We sell beds and need a bedside table to go with them. It stands free beside the bed, on either side, and holds a lamp, books and small things for the night.

1. We expect to sell 2,000 a year, made in batches.
2. The space beside the bed is 480 mm wide and 370 mm deep. The top surface should be 450 to 600 mm above the floor.
3. The top needs a clear area of at least 320 x 240 mm and carries 8 kg. People also lean a hand on the middle of its front edge, with up to 250 N.
4. Below it we want an open place for an 80 mm stack of A4 books, up to 8 kg. Someone in bed must reach them from the side as well as from the front, and be able to draw a large book out across the front corner.
5. One drawer, at least 300 x 200 x 50 mm inside, carries 1.5 kg. At least 140 mm of its inside length must come into the open. Nothing may project from its front to catch a sleeve.
6. With the drawer fully open and loaded, and nothing else on the table, it must stay standing, also while one hand opens the drawer steadily. We can't fix it to the wall.
7. With the table held, a 120 N pull on the fully open drawer must neither free it nor break it.
8. A shoe or vacuum cleaner may knock a foot with 80 N from any side.
9. Leave 200 mm clear above the floor for cleaning, from every side.
10. One person moves it to clean, so 6.5 kg at most.
11. Bedroom air runs from 30 to 75 % relative humidity over the year, and the drawer must always run. Front and sides are on view and are wiped with a damp cloth.

The maker is a general furniture works with sawing, turning, CNC routing, steam bending, veneer pressing, upholstery and spraying. Its merchants supply timber, boards, glass, metalwork and fittings.

The designer's answer:

**What has to be carried**

1. I round the loads up: 100 N on the top, 100 N on the books' floor (the deck), 20 N in the drawer, 300 N from a leaning hand, 100 N on a foot and 150 N on the drawer's stop. Two needs pull against each other. The table must be light, yet an open drawer must not tip it.

**A shelf with open corners**

2. Closed side panels carry the top easily, but shut the books off from the bed. A post at each front corner opens the sides, but stands where a large book is drawn out. So each side is a flat C: a 109 mm upright at the rear, with an arm above and the drawer case below. The opening is 88 mm high and 221 mm long.

3. The arm is the weak place. Half the hand load, 150 N, acts 128 mm in front of the point where the arm starts to widen into its root. The raw arm is 25.8 x 15 mm there, a section of 1,664 mm³. That gives 11.5 MPa even if the shelf takes no share. An inner radius of 30 mm eases the root.

4. That stress decides the material.
   - Solid wood with upright grain would be bent across the grain, where it holds only some 4 to 7 MPa.
   - With level grain the arm holds, but the 70 mm drawer opening then moves with the seasons. At 1 % that is 0.7 mm, nearly all the drawer's play.
   - A bent lamination needs a press mould, which this volume doesn't justify.
   - Teak-veneered plywood, 15 mm thick and routed flat, avoids all three.

5. Shelf and deck are the same board, each held by three 6 mm dowels at each end. With two beech rails below and a 4 mm back glued into grooves, they make a box that resists racking. Solid teak lippings finish the front edges.

**Feet under the front edge, screws away from it**

6. Upright legs could stand on the same feet, but their lower screws would then sit 10 mm from the panel's edge and the front one's nut would run into a rail dowel. Upright legs at the present screws would bring the feet some 55 mm in, and the table would tip as a drawer loaded at its front opens. So the legs splay: their inner edges lean 10.5°, the feet are 310 mm apart between centres, and the screws land about 95 and 102 mm from mid-depth.

7. The legs are 18 mm beech, tapering from 36 to 16 mm. A sideways knock of 100 N, 10 mm above the floor, levers the leg about its top: 100 x 384 / 60 = 640 N on the lower screw. I use M4 machine screws in T-nuts, whose flanges bear on the panel's inner face: 640 N / 153 mm² = 4.2 MPa. Cup washers spread the load outside. The flanges sit 2 mm below the surface, clear of the drawer.

8. A beech stretcher joins the two legs on each side. Without it, a knock along the depth would load one pair of screws with 100 x 345 / 42.5 = 810 N each. With it, the second leg takes a share. Its underside is 222 mm above the floor.

**A drawer that opens without tipping the table**

9. Steel slides would take about 25 mm of width and add mass that a 1.5 kg load doesn't call for. Instead, the waxed lower edges of the drawer sides run on plastic glide tape over rails and runners. Tape under the deck holds the tails down.

10. The stroke is 170 mm. The drawer and its evenly spread load weigh about 30 N, centred 32 mm beyond the front rail, and 135 mm of the sides stays between rail and deck. The tape carries 37 N below and 7 N above. At a friction of 0.15 to 0.2 that asks for 7 to 9 N, and the grip's height adds up to 1 N.

11. The case without its drawer and ballast weighs about 4.5 kg, at least 160 mm behind the front feet: 7.0 Nm. The ballast is a 0.8 kg steel bar, 320 x 40 x 8 mm, screwed through the back into the rear rail. It lies 320 mm behind the front feet and adds 2.5 Nm. The open drawer and its load take off 0.9 Nm. The remaining 8.6 Nm, at a grip 375 mm up, allows a pull of about 23 N. Without the bar and at a stroke of 190 mm, a load heaped 30 mm behind the front would ask for a pull of 18 N against a limit of 10 N, so the table would tip.

12. The drawer sides run 37 mm past the drawer back, so 143 mm is still guided at full stroke. At a friction of 0.3, a push must be 143 / 0.6 = 238 mm off centre to wedge it. The drawer reaches only 181 mm.

13. The sides are 9 mm plywood, which hardly swells in height. The beech back does swell, so it ends 3 mm under the rim.

14. A knob would catch sleeves, so the pull is an undercut grip in the solid teak front. Its lip is 6 mm thick. Over 60 mm of fingers, 150 N x 5 mm / 360 mm³ = 2.1 MPa across the grain, about half of what teak should hold.

15. A beech block under the drawer meets the rear rail when shut and the front rail when open. Two screws hold it, so the drawer can be taken out.

**Making 2,000 a year without moulds**

- Side panels: routed from the inner face in one set-up. Blind holes leave 3 mm, and inner radii must clear the cutter.
- Shelf and deck: sawn, grooved and end-bored. One lipping section fits both.
- Boards are edged raw, sanded flush, then stained and lacquered with glue faces masked.
- Rails, runners and stop block: sawn from planed strip and bored in a jig.
- Legs: routed from both faces. The faces are alike, so one leg serves all four corners.
- Stretchers: sawn, rounded and tenoned in a leaning fixture.
- Drawer: sawn parts with routed joints. Back panel and drawer bottom are sawn from 4 mm sheet.

**Bought in**

- 24 fluted dowels, 6 x 30
- 8 each of M4 x 30 screws, cup washers and M4 T-nuts
- 6 wood screws: two 3 x 20, four 3 x 35
- 1 zinc-plated steel bar, 320 x 40 x 8 mm, bored and countersunk
- beech edge banding, 0.6 mm, and glide tape, 12 x 0.25 mm

**Closing the case round its back**

1. Edge and finish the boards. Fit T-nuts, dowels and a runner to each side, and tape under the deck.
2. Set rails, deck and shelf on the right side. Slide the back into its grooves, then close with the left side.
3. Stick on the lower tapes, and screw the steel bar on from behind.
4. Glue each stretcher between two legs, and screw the frames on.
5. Glue the drawer sides to the front, slide the bottom in from behind, set the back down onto it and screw the two together.
6. Slide the drawer in and screw the stop block on from below.

**Check against the brief**

1. Volume: no mould or die needed; batch times to be tested.
2. Space: met, 436 mm wide over the screw heads and 330 deep; top surface at 532.
3. Top: area met, 364 x 275 mm. Arm stress is 11.5 MPa at 300 N; strength to be tested.
4. Books: met, 96 mm high inside and 88 at the side openings, on a floor of 364 x 313 mm, with open front corners. Strength under load to be tested.
5. Drawer: met, 344 x 237 mm inside and 55 high at its lowest wall; 144 mm comes into the open; the grip is recessed. The load is carried: 20 N x 237 mm / 8 / 917 mm³ = 0.65 MPa in the 4 mm bottom.
6. Standing while opened: to be tested. With the load spread evenly it is 10 N against 8.6 Nm / 0.375 m = 23 N on paper. With the load heaped 30 mm behind the front, drawer and load take off 2.6 Nm, and it is 15 N at a friction of 0.2 against (7.0 + 2.5 - 2.6) Nm / 0.375 m = 18 N. Above a friction of about 0.25 the table then tips, so worn tape must be renewed.
7. Pull on the stop: to be tested, the grip's lip above all.
8. Knock: to be tested; 640 N is about a fifth of the screw's yield load.
9. Floor clearance: met, 222 mm at the stretchers and 315 elsewhere.
10. Mass: 6.35 kg with the ballast; to be weighed, as denser plywood alone could use up the 0.15 kg left.
11. Humidity and wiping: to be tested. The 1 mm gap over the solid drawer front may close to about 0.4 mm in the dampest season with the deck loaded.

One more weakness remains. A hard pull against the stop, or a hard push down on the open, loaded drawer, tips a table that nobody holds. Without the ballast and at a stroke of 190 mm, about 30 N down would be enough. With the load spread evenly it takes (7.0 + 2.5 - 0.9) Nm / 0.17 m = 51 N, but a pull of some 18 to 23 N against the stop, depending on how the drawer is loaded, can still tip the table, and a test before release must confirm that limit. More ballast would help, but only 0.15 kg is left for it, and the drawer opens just 4 mm more than it must. So this stays open: before release the buyer must be asked whether the table may weigh more or its drawer open less.

design.py (build123d, millimetres) builds the pieces and their assembly, and ends with product, the parts list, where each made piece names the folder of its shop programs. Its other words: bodies: what moves as one, the first standing still; joins: how the copies of a body hold; joints: a tree, each at 0 in the pose drawn; stops: copies that meet at the end of a range; order: each copy with the way it comes from, and how far; show: about six seconds of the product at work; carries: the load of its use; yearly: how many are made in a year; spec: the ratings, loads, sizes and flows of such a product.

FILE: design.py
"""Teak bedside table with a cantilevered shelf and one drawer. Its front faces -x, its right side -y."""
from math import cos, radians, sin, tan

from build123d import *

DEPTH, WIDTH, HEIGHT = 330, 430, 540
# Square edges are drawn sharp, and eased when the pieces are sanded
BOARD = 15  # veneered plywood, calibrated to 0.2, and the beech rails
THIN = 4  # plywood of back and drawer bottom
FIT, END_ROOM = 0.2, 0.5  # play across a groove or mortise, and at a sawn edge that must not butt

# Legs
LEG_H, LEG_TOP_W, LEG_FOOT_W, LEG_R = 394, 36, 16, 3
LEG_T, STRETCHER_T = 18, 12
LEAN = 10.5  # of a leg's inner edge, in degrees
FOOT_SPREAD = 310
LEG_SCREW_Z = (376, 334)
LEG_SCREW_D, LEG_SCREW_HEAD, LEG_SCREW_DOME, CUP_D, CUP_H = 4, 8, 1, 12, 2
RECESS_L, RECESS_W, RECESS_DEPTH = 5, 1, 1.6
LEG_SCREW_L, LEG_SCREW_PITCH, LEG_CLEAR = 30, 0.7, 4.5  # M4
NUT_D, NUT_L, NUT_FLANGE, NUT_FLANGE_T = 5.5, 8, 15, 1  # M4 T-nut
NUT_SEAT, NUT_SINK = 16, 3  # its flange is sunk clear of the drawer
STRETCHER_Z, STRETCHER_H, STRETCHER_R = 233.5, 22, 5
MORTISE_L, MORTISE_W, MORTISE_DEPTH, TENON_L = 15, 6, 16, 15

# Side panels, over their edging
SIDE_Z, LEDGE_Z = 315, 425
ARM_H, ARM_SETBACK, UPRIGHT_W = 27, 47, 109
CORNER_R, NICHE_R = 7, 30
EDGING, ROLL_W, SEAM = 0.6, 18, 0.2  # veneer banding, trimmed flush and butted underneath

# Shelf and deck; each z is an underside
SHELF_Z, SHELF_SETBACK = 517, 51
LIPPING_W, LIPPING_R = 23, 6
DECK_Z, REVEAL = 406, 4  # the reveal is how far the sides stand proud
SLOT_W, SLOT_DEPTH, TONGUE_L = 5, 6.5, 6  # joint of the lipping
SANDING = 0.3  # a lipping is glued on so much proud of each face, and sanded flush
BACK_INSET, BACK_GROOVE = 9, 6

# Frame under the drawer
RAIL_Z, RAIL_W, RAIL_SETBACK, RUNNER_W = 321, 45, 8, 25
DOWEL_D, DOWEL_L, DOWEL_PLAY, DOWEL_IN_SIDE, DOWEL_BORE = 6, 30, 0.1, 12, 19
BOARD_MARGIN, RAIL_MARGIN, RUNNER_MARGIN = 25, 10, 40  # edge to dowel
GLIDE_W, GLIDE_T = 12, 0.25  # tape under and over each drawer side
BALLAST_L, BALLAST_H, BALLAST_T = 320, 40, 8  # steel bar behind the back, against tipping
BALLAST_SCREW_PITCH, BALLAST_PILOT = 280, 24

# Drawer
STROKE, GAP = 170, 1  # the gap is over and under the front, and behind the sides
SIDE_PLAY = 0.75  # beside the drawer sides
FRONT_T, WALL_T, REAR_T = 22, 9, 12  # the sides are plywood, which doesn't swell against the deck
REAR_DROP = 3  # the beech back ends so far under the rim, and has room to swell
LOCK_LIP, LOCK_SLOT, HOUSING = 4, 6, 4.5  # corner joints
LEAD_IN = 3  # chamfer on the tails of the sides
BOTTOM_UP, BOTTOM_GROOVE, BOTTOM_SCREW_PITCH = 6, 4, 160
GRIP_L, GRIP_W, GRIP_DEPTH, GRIP_UP = 100, 28, 18, 38  # routed pull
GRIP_LIP, GRIP_UNDERCUT, GRIP_R, GRIP_ROOT_R = 6, 5, 2, 4
BLOCK_L, BLOCK_W, BLOCK_MARGIN, BLOCK_SCREW_PITCH = 80, 60, 10, 40  # the stop under the drawer
SCREW_D, SCREW_HEAD, SCREW_CLEAR, PILOT, PILOT_DEPTH = 3, 6, 3.4, 2, 17  # small wood screws
SCREW_L, STOP_SCREW_L = 20, 35

# Sizes that follow
SIN, COS, TAN = sin(radians(LEAN)), cos(radians(LEAN)), tan(radians(LEAN))
INSIDE = WIDTH - 2 * (LEG_T + BOARD)
FRONT_X, REAR_X = -DEPTH / 2, DEPTH / 2
FRAME_Y = (WIDTH - LEG_T) / 2
HEEL_X = (FOOT_SPREAD - LEG_FOOT_W) / 2  # where a leg's inner edge meets the floor
SHOULDER_X = HEEL_X - STRETCHER_Z * TAN
GROOVE_W = THIN + FIT
BACK_X = REAR_X - BACK_INSET - THIN
BACK_W, BACK_H = INSIDE + 2 * (BACK_GROOVE - END_ROOM), SHELF_Z + BACK_GROOVE - END_ROOM - RAIL_Z
SHELF_X, DECK_X = FRONT_X + SHELF_SETBACK + LIPPING_W, FRONT_X + REVEAL + LIPPING_W
SHELF_D, DECK_D = REAR_X - REVEAL - SHELF_X, BACK_X - DECK_X
FRONT_RAIL_X = FRONT_X + RAIL_SETBACK
REAR_RAIL_X = FRONT_RAIL_X + RAIL_W + STROKE + BLOCK_W  # the stop block travels from rail to rail
REAR_RAIL_W = BACK_X - REAR_RAIL_X
RUNNER_X = (FRONT_RAIL_X + RAIL_W + REAR_RAIL_X) / 2
RUNNER_L = REAR_RAIL_X - FRONT_RAIL_X - RAIL_W - 2 * END_ROOM
TRACK_Z, GLIDE_Y = RAIL_Z + BOARD, (INSIDE - GLIDE_W) / 2
DRAWER_Z, DRAWER_W = TRACK_Z + GLIDE_T, INSIDE - 2 * SIDE_PLAY
RIM_Z = DECK_Z - GAP  # the drawer's front and sides are flush here
FRONT_Z, REAR_Z = TRACK_Z + GAP, DRAWER_Z + BOTTOM_UP + THIN
FRONT_H, WALL_H, REAR_H = RIM_Z - FRONT_Z, RIM_Z - DRAWER_Z, RIM_Z - REAR_DROP - REAR_Z
FRONT_GROOVE_UP, LOCK_TONGUE = REAR_Z - THIN / 2 - FRONT_Z, FRONT_T - LOCK_LIP - LOCK_SLOT
WALL_X = FRONT_RAIL_X + LOCK_LIP
WALL_L = BACK_X - GAP - WALL_X  # the sides run on past the drawer back, and guide the open drawer
REAR_MID_X, REAR_L = REAR_RAIL_X - BLOCK_MARGIN, DRAWER_W - 2 * (WALL_T - HOUSING)
HOUSINGS = (LOCK_SLOT + LOCK_TONGUE / 2, LOCK_TONGUE + FIT), (REAR_MID_X - WALL_X, REAR_T + FIT)  # middle, width
BOTTOM_X = FRONT_RAIL_X + FRONT_T - BOTTOM_GROOVE + END_ROOM
BOTTOM_L, BOTTOM_W = REAR_RAIL_X - BOTTOM_X, DRAWER_W - 2 * (WALL_T - BOTTOM_GROOVE + END_ROOM)

# Hole patterns: dowels from each piece's own origin, then all of them on the side panel
SHELF_DOWELS = (BOARD_MARGIN, SHELF_D / 2, SHELF_D - BOARD_MARGIN)
DECK_DOWELS = (BOARD_MARGIN, DECK_D / 2, DECK_D - BOARD_MARGIN)
RAIL_DOWELS = (RAIL_MARGIN, RAIL_W - RAIL_MARGIN)
REAR_RAIL_DOWELS = (RAIL_MARGIN, REAR_RAIL_W - RAIL_MARGIN)
RUNNER_DOWELS = (RUNNER_MARGIN - RUNNER_L / 2, RUNNER_L / 2 - RUNNER_MARGIN)
DOWELS = [(x + along, z + BOARD / 2) for x, z, row in (
    (SHELF_X, SHELF_Z, SHELF_DOWELS), (DECK_X, DECK_Z, DECK_DOWELS), (FRONT_RAIL_X, RAIL_Z, RAIL_DOWELS),
    (REAR_RAIL_X, RAIL_Z, REAR_RAIL_DOWELS), (RUNNER_X, RAIL_Z, RUNNER_DOWELS)) for along in row]
BOTTOM_SCREWS = (-BOTTOM_SCREW_PITCH / 2, BOTTOM_SCREW_PITCH / 2)
BLOCK_SCREWS = (-BLOCK_SCREW_PITCH / 2, BLOCK_SCREW_PITCH / 2)
BALLAST_SCREWS = (-BALLAST_SCREW_PITCH / 2, BALLAST_SCREW_PITCH / 2)


def half_width(z):
    """Half of a leg's level width at a height."""
    return (LEG_FOOT_W + (LEG_TOP_W - LEG_FOOT_W) * z / LEG_H) / 2


def on_leg(out, z):
    """A point at a height, level outward from the inner edge, in the leg's own axes."""
    return z / COS - out * SIN, out * COS


LEG_HOLES = [on_leg(half_width(z), z) for z in LEG_SCREW_Z]
LEG_SCREWS = [(end * (HEEL_X - z * TAN + half_width(z)), z) for end in (-1, 1) for z in LEG_SCREW_Z]
MORTISE_X = STRETCHER_Z / COS
SIDE_GROOVE = (BACK_X + THIN / 2, RAIL_Z - SIDE_Z), (BACK_X + THIN / 2, RAIL_Z + BACK_H - SIDE_Z)
FROM_FRONT = (Align.MIN, Align.CENTER, Align.MIN)
ON_BASE = (Align.CENTER, Align.CENTER, Align.MIN)
FROM_TOP = (Align.CENTER, Align.CENTER, Align.MAX)


def side_outline(inset):
    """The C shape, so far inside the finished edge; its origin is the middle of the lower edge."""
    top, ledge, niche = HEIGHT - SIDE_Z, LEDGE_Z - SIDE_Z, REAR_X - UPRIGHT_W
    nose = FRONT_X + ARM_SETBACK + ARM_H / 2
    with BuildSketch() as outline:
        with BuildLine():
            Polyline((nose, top - ARM_H), (niche, top - ARM_H), (niche, ledge), (FRONT_X, ledge),
                     (FRONT_X, 0), (REAR_X, 0), (REAR_X, top), (nose, top))
            CenterArc((nose, top - ARM_H / 2), ARM_H / 2, 90, 180)
        make_face()
        columns = outline.vertices().group_by(Axis.X)
        fillet(columns[0] + columns[-1], CORNER_R)
        fillet(outline.vertices().filter_by_position(Axis.X, niche - 1, niche + 1), NICHE_R)
        if inset:
            offset(amount=-inset)
    return outline.sketch


def make_side(hand):
    """The inner face is z = 0; hand is 1 for the right panel and -1 for the left."""
    with BuildPart() as side:
        extrude(side_outline(EDGING), BOARD, dir=(0, 0, hand))
        with Locations([(x, z - SIDE_Z) for x, z in DOWELS]):
            Hole(DOWEL_D / 2, DOWEL_IN_SIDE)
        with BuildSketch():
            SlotArc(Edge.make_line(*SIDE_GROOVE), GROOVE_W)
        extrude(amount=BACK_GROOVE, dir=(0, 0, hand), mode=Mode.SUBTRACT)  # for the back
        with Locations([(x, z - SIDE_Z) for x, z in LEG_SCREWS]):  # for the T-nuts
            Hole(NUT_D / 2)
            Hole(NUT_SEAT / 2, NUT_SINK)
    return side.part


def make_right_side():
    return make_side(1)


def make_left_side():
    return make_side(-1)


def make_edging():
    with BuildPart() as edging:
        with BuildSketch():
            add(side_outline(0))
            add(side_outline(EDGING), mode=Mode.SUBTRACT)
            Rectangle(SEAM, 4 * EDGING, mode=Mode.SUBTRACT)
        extrude(amount=BOARD, dir=(0, 0, 1))
    return edging.part


def make_shelf_edging():
    with BuildPart() as edging:
        Box(EDGING, INSIDE, BOARD, align=FROM_FRONT)
    return edging.part


def cross_member(depth, dowels):
    """A board that is dowelled between the sides; its origin is the middle of the lower front edge."""
    with BuildPart() as member:
        Box(depth, INSIDE, BOARD, align=FROM_FRONT)
        with Locations(Plane.XZ.offset(INSIDE / 2), Plane.XZ.offset(-INSIDE / 2)):
            with Locations([(x, BOARD / 2) for x in dowels]):
                Hole(DOWEL_D / 2, DOWEL_BORE)
    return member.part


def lipped_board(depth, dowels):
    with BuildPart() as board:
        add(cross_member(depth, dowels))
        with Locations((SLOT_DEPTH / 2, 0, BOARD / 2)):
            Box(SLOT_DEPTH, INSIDE, SLOT_W, mode=Mode.SUBTRACT)  # for the lipping's tongue
    return board.part


def make_shelf():
    with BuildPart() as shelf:
        add(lipped_board(SHELF_D, SHELF_DOWELS))
        with Locations((BACK_X + THIN / 2 - SHELF_X, 0)):
            Box(GROOVE_W, INSIDE, BACK_GROOVE, align=ON_BASE, mode=Mode.SUBTRACT)  # for the back
    return shelf.part


def make_deck():
    return lipped_board(DECK_D, DECK_DOWELS)


def make_lipping():
    with BuildPart() as lipping:
        with BuildSketch(Plane.XZ) as section:
            Rectangle(LIPPING_W, BOARD, align=(Align.MAX, Align.CENTER))
            fillet(section.vertices().group_by(Axis.X)[0], LIPPING_R)
            Rectangle(TONGUE_L, SLOT_W - FIT, align=(Align.MIN, Align.CENTER))
        extrude(amount=INSIDE / 2, both=True)
    return lipping.part


def ballast_screws(x):
    """Places for the ballast's screws, level with the rear rail, with their z pointing out behind."""
    return [Pos(x, y, BOARD / 2) * Rot(Y=90) for y in BALLAST_SCREWS]


def make_back():
    with BuildPart() as back:
        Box(THIN, BACK_W, BACK_H, align=FROM_FRONT)
        with Locations(ballast_screws(THIN)):
            Hole(SCREW_CLEAR / 2)
    return back.part


def make_ballast():
    with BuildPart() as ballast:
        Box(BALLAST_T, BALLAST_L, BALLAST_H, align=FROM_FRONT)
        with Locations(ballast_screws(BALLAST_T)):
            CounterSinkHole(SCREW_CLEAR / 2, SCREW_HEAD / 2, counter_sink_angle=90)
    return ballast.part


def make_front_rail():
    return cross_member(RAIL_W, RAIL_DOWELS)


def make_rear_rail():
    with BuildPart() as rail:
        add(cross_member(REAR_RAIL_W, REAR_RAIL_DOWELS))
        with Locations(ballast_screws(REAR_RAIL_W)):
            Hole(PILOT / 2, BALLAST_PILOT)
    return rail.part


def make_runner():
    with BuildPart() as runner:
        Box(RUNNER_L, RUNNER_W, BOARD, align=(Align.CENTER, Align.MIN, Align.MIN))
        with Locations(Plane.XZ), Locations([(x, BOARD / 2) for x in RUNNER_DOWELS]):
            Hole(DOWEL_D / 2, DOWEL_BORE)
    return runner.part


def make_glide_tape():
    with BuildPart() as tape:
        Box(DECK_D, GLIDE_W, GLIDE_T, align=FROM_FRONT)
    return tape.part


def make_stop_block():
    """Its origin is on the underside, between the screws."""
    with BuildPart() as block:
        with Locations((BLOCK_MARGIN - BLOCK_W, 0)):
            Box(BLOCK_W, BLOCK_L, BOARD, align=FROM_FRONT)
        with Locations([Pos(0, y) * Rot(X=180) for y in BLOCK_SCREWS]):
            CounterSinkHole(SCREW_CLEAR / 2, SCREW_HEAD / 2, counter_sink_angle=90)
    return block.part


def leg_outline():
    """The inner edge lies along x, from the floor."""
    with BuildSketch() as outline:
        Polygon(on_leg(0, 0), on_leg(0, LEG_H), on_leg(LEG_TOP_W, LEG_H), on_leg(LEG_FOOT_W, 0), align=None)
    return outline.sketch


def make_leg():
    """Both faces are alike, so one leg serves all four corners."""
    with BuildPart() as leg:
        extrude(leg_outline(), LEG_T / 2, both=True)
        fillet(leg.edges(), LEG_R)
        with Locations(LEG_HOLES):
            Hole(LEG_CLEAR / 2)
        with BuildSketch(Plane.XZ), Locations((MORTISE_X, 0)):
            SlotOverall(MORTISE_L, MORTISE_W)
        extrude(amount=-MORTISE_DEPTH, mode=Mode.SUBTRACT)
    return leg.part


def make_stretcher():
    """The shoulders lean with the legs, and the tenons stand square on them."""
    shoulders = [Plane((end * SHOULDER_X, 0, 0), x_dir=(-end * SIN, 0, COS), z_dir=(end * COS, 0, SIN))
                 for end in (-1, 1)]
    with BuildPart() as stretcher:
        with BuildSketch(Plane.YZ):
            RectangleRounded(STRETCHER_T, STRETCHER_H, STRETCHER_R)
        extrude(amount=SHOULDER_X + TENON_L, both=True)
        for shoulder in shoulders:
            split(bisect_by=shoulder, keep=Keep.BOTTOM)
        with BuildSketch(*shoulders):
            SlotOverall(MORTISE_L - FIT, MORTISE_W - FIT)
        extrude(amount=TENON_L)
    return stretcher.part


def make_drawer_front():
    """The show face is z = 0 and the lower edge y = 0."""
    with BuildPart() as front:
        Box(DRAWER_W, FRONT_H, FRONT_T, align=(Align.CENTER, Align.MIN, Align.MAX))
        with BuildSketch(), Locations((0, GRIP_UP)):
            SlotOverall(GRIP_L, GRIP_W)
        extrude(amount=-GRIP_DEPTH, mode=Mode.SUBTRACT)
        fillet(front.faces().sort_by(Axis.Z)[-1].inner_wires()[0].edges(), GRIP_R)
        with BuildSketch(Plane.XY.offset(-GRIP_LIP)), Locations((0, GRIP_UP)):  # room for the fingertips
            SlotOverall(GRIP_L + 2 * GRIP_UNDERCUT, GRIP_W + 2 * GRIP_UNDERCUT)
        extrude(amount=GRIP_LIP - GRIP_DEPTH, mode=Mode.SUBTRACT)
        ledge = front.faces().filter_by(Plane.XY).sort_by(Axis.Z)[-2]
        fillet(ledge.outer_wire().edges(), GRIP_ROOT_R)  # the root of the lip, which is bent across the grain
        with Locations([(end * DRAWER_W / 2, FRONT_H / 2, -LOCK_LIP) for end in (-1, 1)]):  # lock joints
            Box(2 * WALL_T, FRONT_H, LOCK_SLOT, align=FROM_TOP, mode=Mode.SUBTRACT)
            Box(2 * (WALL_T - HOUSING), FRONT_H, FRONT_T, align=FROM_TOP, mode=Mode.SUBTRACT)
        with Locations((0, FRONT_GROOVE_UP, -FRONT_T)):
            Box(DRAWER_W, GROOVE_W, BOTTOM_GROOVE, align=ON_BASE, mode=Mode.SUBTRACT)
    return front.part


def make_drawer_side(hand):
    """The inner face is z = 0; hand is 1 for the right side and -1 for the left."""
    with BuildPart() as wall:
        with BuildSketch():
            Rectangle(WALL_L, WALL_H, align=Align.MIN)
        extrude(amount=hand * WALL_T)
        tail = wall.faces().sort_by(Axis.X)[-1]
        chamfer([edge for edge in tail.edges() if abs(edge.center().Z) > 1], LEAD_IN)  # above, below and outside
        for x, width in HOUSINGS:
            with Locations((x, WALL_H / 2)):
                Box(width, WALL_H, 2 * HOUSING, mode=Mode.SUBTRACT)
        with Locations((WALL_L / 2, BOTTOM_UP + THIN / 2)):
            Box(WALL_L, GROOVE_W, 2 * BOTTOM_GROOVE, mode=Mode.SUBTRACT)
    return wall.part


def make_right_drawer_side():
    return make_drawer_side(1)


def make_left_drawer_side():
    return make_drawer_side(-1)


def make_drawer_back():
    with BuildPart() as rear:
        Box(REAR_T, REAR_L, REAR_H, align=ON_BASE)
        with Locations([(0, y) for y in BOTTOM_SCREWS + BLOCK_SCREWS]):
            Hole(PILOT / 2, PILOT_DEPTH)
    return rear.part


def make_drawer_bottom():
    with BuildPart() as bottom:
        Box(BOTTOM_L, BOTTOM_W, THIN, align=FROM_FRONT)
        with Locations([Pos(REAR_MID_X - BOTTOM_X, y) * Rot(X=180) for y in BOTTOM_SCREWS]):
            CounterSinkHole(SCREW_CLEAR / 2, SCREW_HEAD / 2, counter_sink_angle=90)
        with Locations([(REAR_MID_X - BOTTOM_X, y) for y in BLOCK_SCREWS]):
            Hole(SCREW_CLEAR / 2)
    return bottom.part


def make_dowel():
    # The flutes are left off
    with BuildPart() as dowel:
        Cylinder((DOWEL_D - DOWEL_PLAY) / 2, DOWEL_L, align=ON_BASE)
        chamfer(dowel.edges().filter_by(GeomType.CIRCLE), 0.5)
    return dowel.part


def make_wood_screw(d, length):
    # Countersunk, with a head of twice the shank; thread and recess are left off
    with BuildPart() as screw:
        with BuildSketch(Plane.XZ):
            Polygon((0, 0), (0, -length), (0.1, -length), (d / 2, 1.2 * d - length), (d / 2, -d / 2), (d, 0), align=None)
        revolve(axis=Axis.Z)
    return screw.part


def make_leg_screw():
    """A machine screw; raised countersunk head with a cross recess."""
    rim, shank = LEG_SCREW_HEAD / 2, LEG_SCREW_D / 2
    with BuildPart() as screw:
        with BuildSketch(Plane.XZ):
            with BuildLine():
                Polyline((0, LEG_SCREW_DOME), (0, -LEG_SCREW_L), (shank, -LEG_SCREW_L), (shank, shank - rim), (rim, 0))
                TangentArc((0, LEG_SCREW_DOME), (rim, 0), tangent=(1, 0))
            make_face()
        revolve(axis=Axis.Z)
        with BuildSketch(Plane.XZ, Plane.YZ):
            Polygon((-RECESS_L / 2, LEG_SCREW_DOME), (-RECESS_W, -RECESS_DEPTH), (RECESS_W, -RECESS_DEPTH),
                    (RECESS_L / 2, LEG_SCREW_DOME), align=None)
        extrude(amount=RECESS_W / 2, both=True, mode=Mode.SUBTRACT)
    return screw.part


def make_cup_washer():
    """Its cone seats the screw's head flush with the rim."""
    rim, bore = LEG_SCREW_HEAD / 2, LEG_CLEAR / 2
    with BuildPart() as cup:
        with BuildSketch(Plane.XZ):
            with BuildLine():
                Polyline((rim, CUP_H), (bore, CUP_H - rim + bore), (bore, 0), (CUP_D / 2, 0))
                TangentArc((rim, CUP_H), (CUP_D / 2, 0), tangent=(1, 0))
            make_face()
        revolve(axis=Axis.Z)
    return cup.part


def make_t_nut():
    # The four prongs that bite into the panel are left off
    with BuildPart() as nut:
        Cylinder(NUT_FLANGE / 2, NUT_FLANGE_T, align=FROM_TOP)
        Cylinder(NUT_D / 2, NUT_L, align=ON_BASE)
        Hole(LEG_SCREW_D / 2)
    return nut.part


def upright(x, y, z):
    """Stands a flat piece up, with its z toward -y."""
    return Pos(x, y, z) * Rot(X=90)


def outward(side, x, y, z):
    """A place on the right (-1) or left (1) side, with its z pointing out of the table."""
    return Pos(x, side * y, z) * Rot(X=-90 * side)


if __name__ == "__main__":
    SIDES = (-1, 1)
    edging, lipping, runner, tape = make_edging(), make_lipping(), make_runner(), make_glide_tape()
    leg, stretcher, dowel = make_leg(), make_stretcher(), make_dowel()

    cup, leg_screw, nut = make_cup_washer(), make_leg_screw(), make_t_nut()
    screw, stop_screw = make_wood_screw(SCREW_D, SCREW_L), make_wood_screw(SCREW_D, STOP_SCREW_L)
    leg_places = [Plane((end * HEEL_X, side * FRAME_Y, 0), x_dir=(-end * SIN, 0, COS), z_dir=(0, end, 0)).location
                  for side in SIDES for end in (-1, 1)]
    block_place = Pos(REAR_MID_X, 0, REAR_Z - THIN - BOARD)
    ballast_place = Pos(BACK_X + THIN, 0, RAIL_Z)

    assembly = Compound(children=[
        upright(0, -INSIDE / 2, SIDE_Z) * make_right_side(),  # Right side-1
        upright(0, INSIDE / 2, SIDE_Z) * make_left_side(),  # Left side-1
        *[upright(0, y, SIDE_Z) * edging for y in (-INSIDE / 2, INSIDE / 2 + BOARD)],  # Edging
        Pos(SHELF_X, 0, SHELF_Z) * make_shelf(),  # Shelf-1
        Pos(SHELF_X + SHELF_D, 0, SHELF_Z) * make_shelf_edging(),  # Shelf edging-1
        Pos(DECK_X, 0, DECK_Z) * make_deck(),  # Deck-1
        Pos(SHELF_X, 0, SHELF_Z + BOARD / 2) * lipping,  # Lipping-1
        Pos(DECK_X, 0, DECK_Z + BOARD / 2) * lipping,  # Lipping-2
        Pos(BACK_X, 0, RAIL_Z) * make_back(),  # Back-1
        ballast_place * make_ballast(),  # Ballast-1
        Pos(FRONT_RAIL_X, 0, RAIL_Z) * make_front_rail(),  # Front rail-1
        Pos(REAR_RAIL_X, 0, RAIL_Z) * make_rear_rail(),  # Rear rail-1
        Pos(RUNNER_X, -INSIDE / 2, RAIL_Z) * runner,  # Runner-1
        Pos(RUNNER_X, INSIDE / 2, RAIL_Z) * Rot(Z=180) * runner,  # Runner-2
        *[outward(s, x, INSIDE / 2 + DOWEL_IN_SIDE - DOWEL_L, z) * dowel for s in SIDES for x, z in DOWELS],  # Dowel
        *[Pos(FRONT_RAIL_X, s * GLIDE_Y, TRACK_Z) * tape for s in SIDES],  # Glide tape
        *[Pos(DECK_X, s * GLIDE_Y, DECK_Z - GLIDE_T) * tape for s in SIDES],  # Glide tape
        *[place * leg for place in leg_places],  # Leg
        *[Pos(0, s * FRAME_Y, STRETCHER_Z) * stretcher for s in SIDES],  # Stretcher
        *[outward(s, x, WIDTH / 2, z) * cup for s in SIDES for x, z in LEG_SCREWS],  # Cup washer
        *[outward(s, x, WIDTH / 2 + CUP_H, z) * leg_screw for s in SIDES for x, z in LEG_SCREWS],  # Leg screw
        *[outward(s, x, INSIDE / 2 + NUT_SINK, z) * nut for s in SIDES for x, z in LEG_SCREWS],  # T-nut
        Pos(FRONT_RAIL_X, 0, FRONT_Z) * Rot(Z=-90) * Rot(X=90) * make_drawer_front(),  # Drawer front-1
        upright(WALL_X, WALL_T - DRAWER_W / 2, DRAWER_Z) * make_right_drawer_side(),  # Right drawer side-1
        upright(WALL_X, DRAWER_W / 2 - WALL_T, DRAWER_Z) * make_left_drawer_side(),  # Left drawer side-1
        Pos(REAR_MID_X, 0, REAR_Z) * make_drawer_back(),  # Drawer back-1
        Pos(BOTTOM_X, 0, REAR_Z - THIN) * make_drawer_bottom(),  # Drawer bottom-1
        *[Pos(REAR_MID_X, y, REAR_Z - THIN) * Rot(X=180) * screw for y in BOTTOM_SCREWS],  # Wood screw
        block_place * make_stop_block(),  # Stop block-1
        *[block_place * Pos(0, y) * Rot(X=180) * stop_screw for y in BLOCK_SCREWS],  # Stop screw
        *[ballast_place * place * stop_screw for place in ballast_screws(BALLAST_T)],  # Stop screw
    ])


def made(name, material, finish):
    return {name: {"folder": name.lower().replace(" ", "_"), "material": material, "finish": finish}}


def copies(name, first, last):
    return [f"{name}-{n}" for n in range(first, last + 1)]


def put(names, way, travel):
    return {"put": names, "from": way, "travel": travel}


def panel_steps(name, n, inward):
    """A side panel with its edging, T-nuts, dowels and runner."""
    dowels = copies("Dowel", (n - 1) * len(DOWELS) + 1, n * len(DOWELS))
    # The edging is wound round the raw panel and trimmed flush; then both are sanded and lacquered as one
    return [{"put": [name]}, {"put": [f"Edging-{n}"], "in_place": "wound"}, put(NUTS[name], inward, 20),
            put(dowels, inward, 20), put([f"Runner-{n}"], inward, 30)]


def frame_steps(n):
    """Two legs go onto the tenons of a stretcher."""
    return [{"put": [f"Stretcher-{n}"]}, put([f"Leg-{2 * n - 1}"], [-COS, 0, SIN], 25), put([f"Leg-{2 * n}"], [COS, 0, SIN], 25)]


AHEAD, BEHIND, RIGHT, LEFT, ABOVE, BELOW = [-1, 0, 0], [1, 0, 0], [0, -1, 0], [0, 1, 0], [0, 0, 1], [0, 0, -1]
TEAK, HONEY = "#5e1008 stained teak", "#bc660e lacquered beech"
PANELS = ("Right side-1", "Left side-1")
NUTS = {"Right side-1": copies("T-nut", 1, 4), "Left side-1": copies("T-nut", 5, 8)}
BANDING = {"bought": f"beech veneer edge banding {EDGING} thick, off an {ROLL_W} mm roll, trimmed flush",
           "material": "beech", "finish": HONEY, "flexible": True}
DRAWER_SIDES = ("Right drawer side-1", "Left drawer side-1")
MEMBERS = ["Shelf-1"] * 3 + ["Deck-1"] * 3 + ["Front rail-1"] * 2 + ["Rear rail-1"] * 2
GLUED = [("Lipping-1", "Shelf-1"), ("Lipping-2", "Deck-1"), ("Back-1", "Shelf-1"), ("Back-1", "Deck-1"),
         ("Back-1", "Rear rail-1"), ("Shelf edging-1", "Shelf-1"), ("Glide tape-3", "Deck-1"), ("Glide tape-4", "Deck-1")]
for n, panel in enumerate(PANELS, 1):
    GLUED += [(f"Edging-{n}", panel), ("Back-1", panel), (f"Runner-{n}", panel)]
    GLUED += [(f"Glide tape-{n}", track) for track in ("Front rail-1", f"Runner-{n}", "Rear rail-1")]
    GLUED += [(f"Stretcher-{n}", leg_name) for leg_name in copies("Leg", 2 * n - 1, 2 * n)]
    for k, member in enumerate(MEMBERS + [f"Runner-{n}"] * 2, (n - 1) * len(DOWELS) + 1):
        GLUED += [(f"Dowel-{k}", panel), (f"Dowel-{k}", member)]
GLUED += [(wall, end) for wall in DRAWER_SIDES for end in ("Drawer front-1", "Drawer back-1")]

product = {
    "name": "Teak bedside table",
    "yearly": 2000,
    "pieces": {
        # Sides, shelf, deck and back are plywood with teak veneer on both faces, stained under the lacquer
        **made("Right side", "plywood", TEAK), **made("Left side", "plywood", TEAK),
        **made("Shelf", "plywood", TEAK), **made("Deck", "plywood", TEAK), **made("Lipping", "teak", "teak"),
        **made("Back", "plywood", TEAK), **made("Front rail", "beech", HONEY), **made("Rear rail", "beech", "beech"),
        **made("Runner", "beech", "beech"), **made("Stop block", "beech", "beech"),
        **made("Leg", "beech", HONEY), **made("Stretcher", "beech", HONEY),
        **made("Drawer front", "teak", TEAK), **made("Drawer back", "beech", "beech"),
        **made("Right drawer side", "plywood", "waxed plywood"), **made("Left drawer side", "plywood", "waxed plywood"),
        **made("Drawer bottom", "plywood", "plywood"),
        "Edging": BANDING, "Shelf edging": BANDING,
        "Glide tape": {"bought": f"self-adhesive UHMW-PE drawer glide tape {GLIDE_W} x {GLIDE_T}, off the roll",
                       "material": "HDPE", "finish": "white plastic"},
        "Dowel": {"bought": f"fluted beech dowel {DOWEL_D} x {DOWEL_L}", "material": "beech", "finish": "beech"},
        "Cup washer": {"bought": f"brass cup washer for {LEG_SCREW_D} mm screws", "material": "brass C260", "finish": "brass"},
        "Leg screw": {"bought": f"raised countersunk machine screw M{LEG_SCREW_D} x {LEG_SCREW_L}, {LEG_SCREW_HEAD} mm head, brass-plated",
                      "material": "cold-heading steel C10C", "finish": "brass",
                      "threads": [{"male": True, "d": LEG_SCREW_D, "pitch": LEG_SCREW_PITCH,
                                   "from": [0, 0, -CUP_H], "to": [0, 0, -LEG_SCREW_L]}]},
        "T-nut": {"bought": f"four-prong T-nut M{LEG_SCREW_D} x {NUT_L}", "material": "steel DC01", "finish": "zinc steel",
                  "threads": [{"male": False, "d": LEG_SCREW_D, "pitch": LEG_SCREW_PITCH,
                               "from": [0, 0, -NUT_FLANGE_T], "to": [0, 0, NUT_L]}]},
        "Wood screw": {"bought": f"WOOD {SCREW_D}x{SCREW_L}"},
        "Stop screw": {"bought": f"WOOD {SCREW_D}x{STOP_SCREW_L}"},  # two more of them hold the ballast
        "Ballast": {"bought": f"zinc-plated flat steel bar {BALLAST_H} x {BALLAST_T}, {BALLAST_L} long, bored and countersunk",
                    "material": "steel DC01", "finish": "zinc steel"},
    },
    "bodies": {
        "case": [*PANELS],
        "drawer": ["Drawer front-1", *DRAWER_SIDES, "Drawer back-1", "Drawer bottom-1", *copies("Wood screw", 1, 2),
                   "Stop block-1", *copies("Stop screw", 1, 2)],
    },
    "joins": [[a, b, "glue"] for a, b in GLUED] + [[name, panel, "press"] for panel in PANELS for name in NUTS[panel]],
    "joints": [{"name": "pull", "type": "slide", "on": "case", "moves": "drawer", "at": [FRONT_RAIL_X, 0, DRAWER_Z],
                "axis": AHEAD, "range": [0, STROKE]}],
    "stops": [{"joint": "pull", "at": 0, "between": ["Stop block-1", "Rear rail-1"]},
              {"joint": "pull", "at": STROKE, "between": ["Stop block-1", "Front rail-1"]}],
    "order": [
        {"group": "right panel", "steps": panel_steps("Right side-1", 1, LEFT)},
        {"group": "left panel", "steps": panel_steps("Left side-1", 2, RIGHT)},
        # The lippings are glued to the raw boards and sanded flush; then both are lacquered as one
        {"group": "shelf", "steps": [{"put": ["Shelf-1"]}, put(["Lipping-1"], AHEAD, 15), put(["Shelf edging-1"], BEHIND, 10)]},
        {"group": "deck", "steps": [{"put": ["Deck-1"]}, put(["Lipping-2"], AHEAD, 15), put(copies("Glide tape", 3, 4), BELOW, 10)]},
        {"group": "right frame", "steps": frame_steps(1)},
        {"group": "left frame", "steps": frame_steps(2)},
        # The flush rim sets the height of the front; the bottom squares the box, and the back goes down onto it
        {"group": "drawer", "steps": [
            {"put": ["Drawer front-1"]}, put(["Right drawer side-1"], RIGHT, 20), put(["Left drawer side-1"], LEFT, 20),
            put(["Drawer bottom-1"], BEHIND, WALL_L), put(["Drawer back-1"], ABOVE, WALL_H),
            put(copies("Wood screw", 1, 2), BELOW, 30)]},
        {"put": ["@right panel"]},
        put(["Front rail-1"], LEFT, 40), put(["Rear rail-1"], LEFT, 40), put(["@deck"], LEFT, 40), put(["@shelf"], LEFT, 40),
        put(["Back-1"], LEFT, WIDTH), put(["@left panel"], LEFT, 40),
        {"put": copies("Glide tape", 1, 2), "path": [[0, 0, 10], [-DEPTH, 0, 0]]},
        put(["Ballast-1"], BEHIND, 20), put(copies("Stop screw", 3, 4), BEHIND, 45),
        put(["@right frame"], RIGHT, 30), put(copies("Cup washer", 1, 4), RIGHT, 10), put(copies("Leg screw", 1, 4), RIGHT, 40),
        put(["@left frame"], LEFT, 30), put(copies("Cup washer", 5, 8), LEFT, 10), put(copies("Leg screw", 5, 8), LEFT, 40),
        put(["@drawer"], AHEAD, DEPTH), put(["Stop block-1"], BELOW, 30), put(copies("Stop screw", 1, 2), BELOW, 45),
    ],
    "show": [{"move": {"pull": STROKE}, "seconds": 3}, {"move": {"pull": 0}, "seconds": 3}],
    "carries": [{"on": ["Shelf-1"], "newtons": 100}, {"on": ["Deck-1"], "newtons": 100}, {"on": ["Drawer bottom-1"], "newtons": 20}],
    "spec": {"size": [DEPTH, WIDTH + 2 * (CUP_H + LEG_SCREW_DOME), HEIGHT], "grams": 6350,
             "loads": [{"on": "Lipping-1", "newtons": 300, "way": BELOW},  # a hand leans on the shelf's nose
                       {"on": "Leg-1", "newtons": 100, "way": RIGHT, "at": [-FOOT_SPREAD / 2, -FRAME_Y, 10]},  # a knock on a foot
                       {"joint": "pull", "newtons": 150}]},  # the drawer is pulled against its stop while the case is held
}
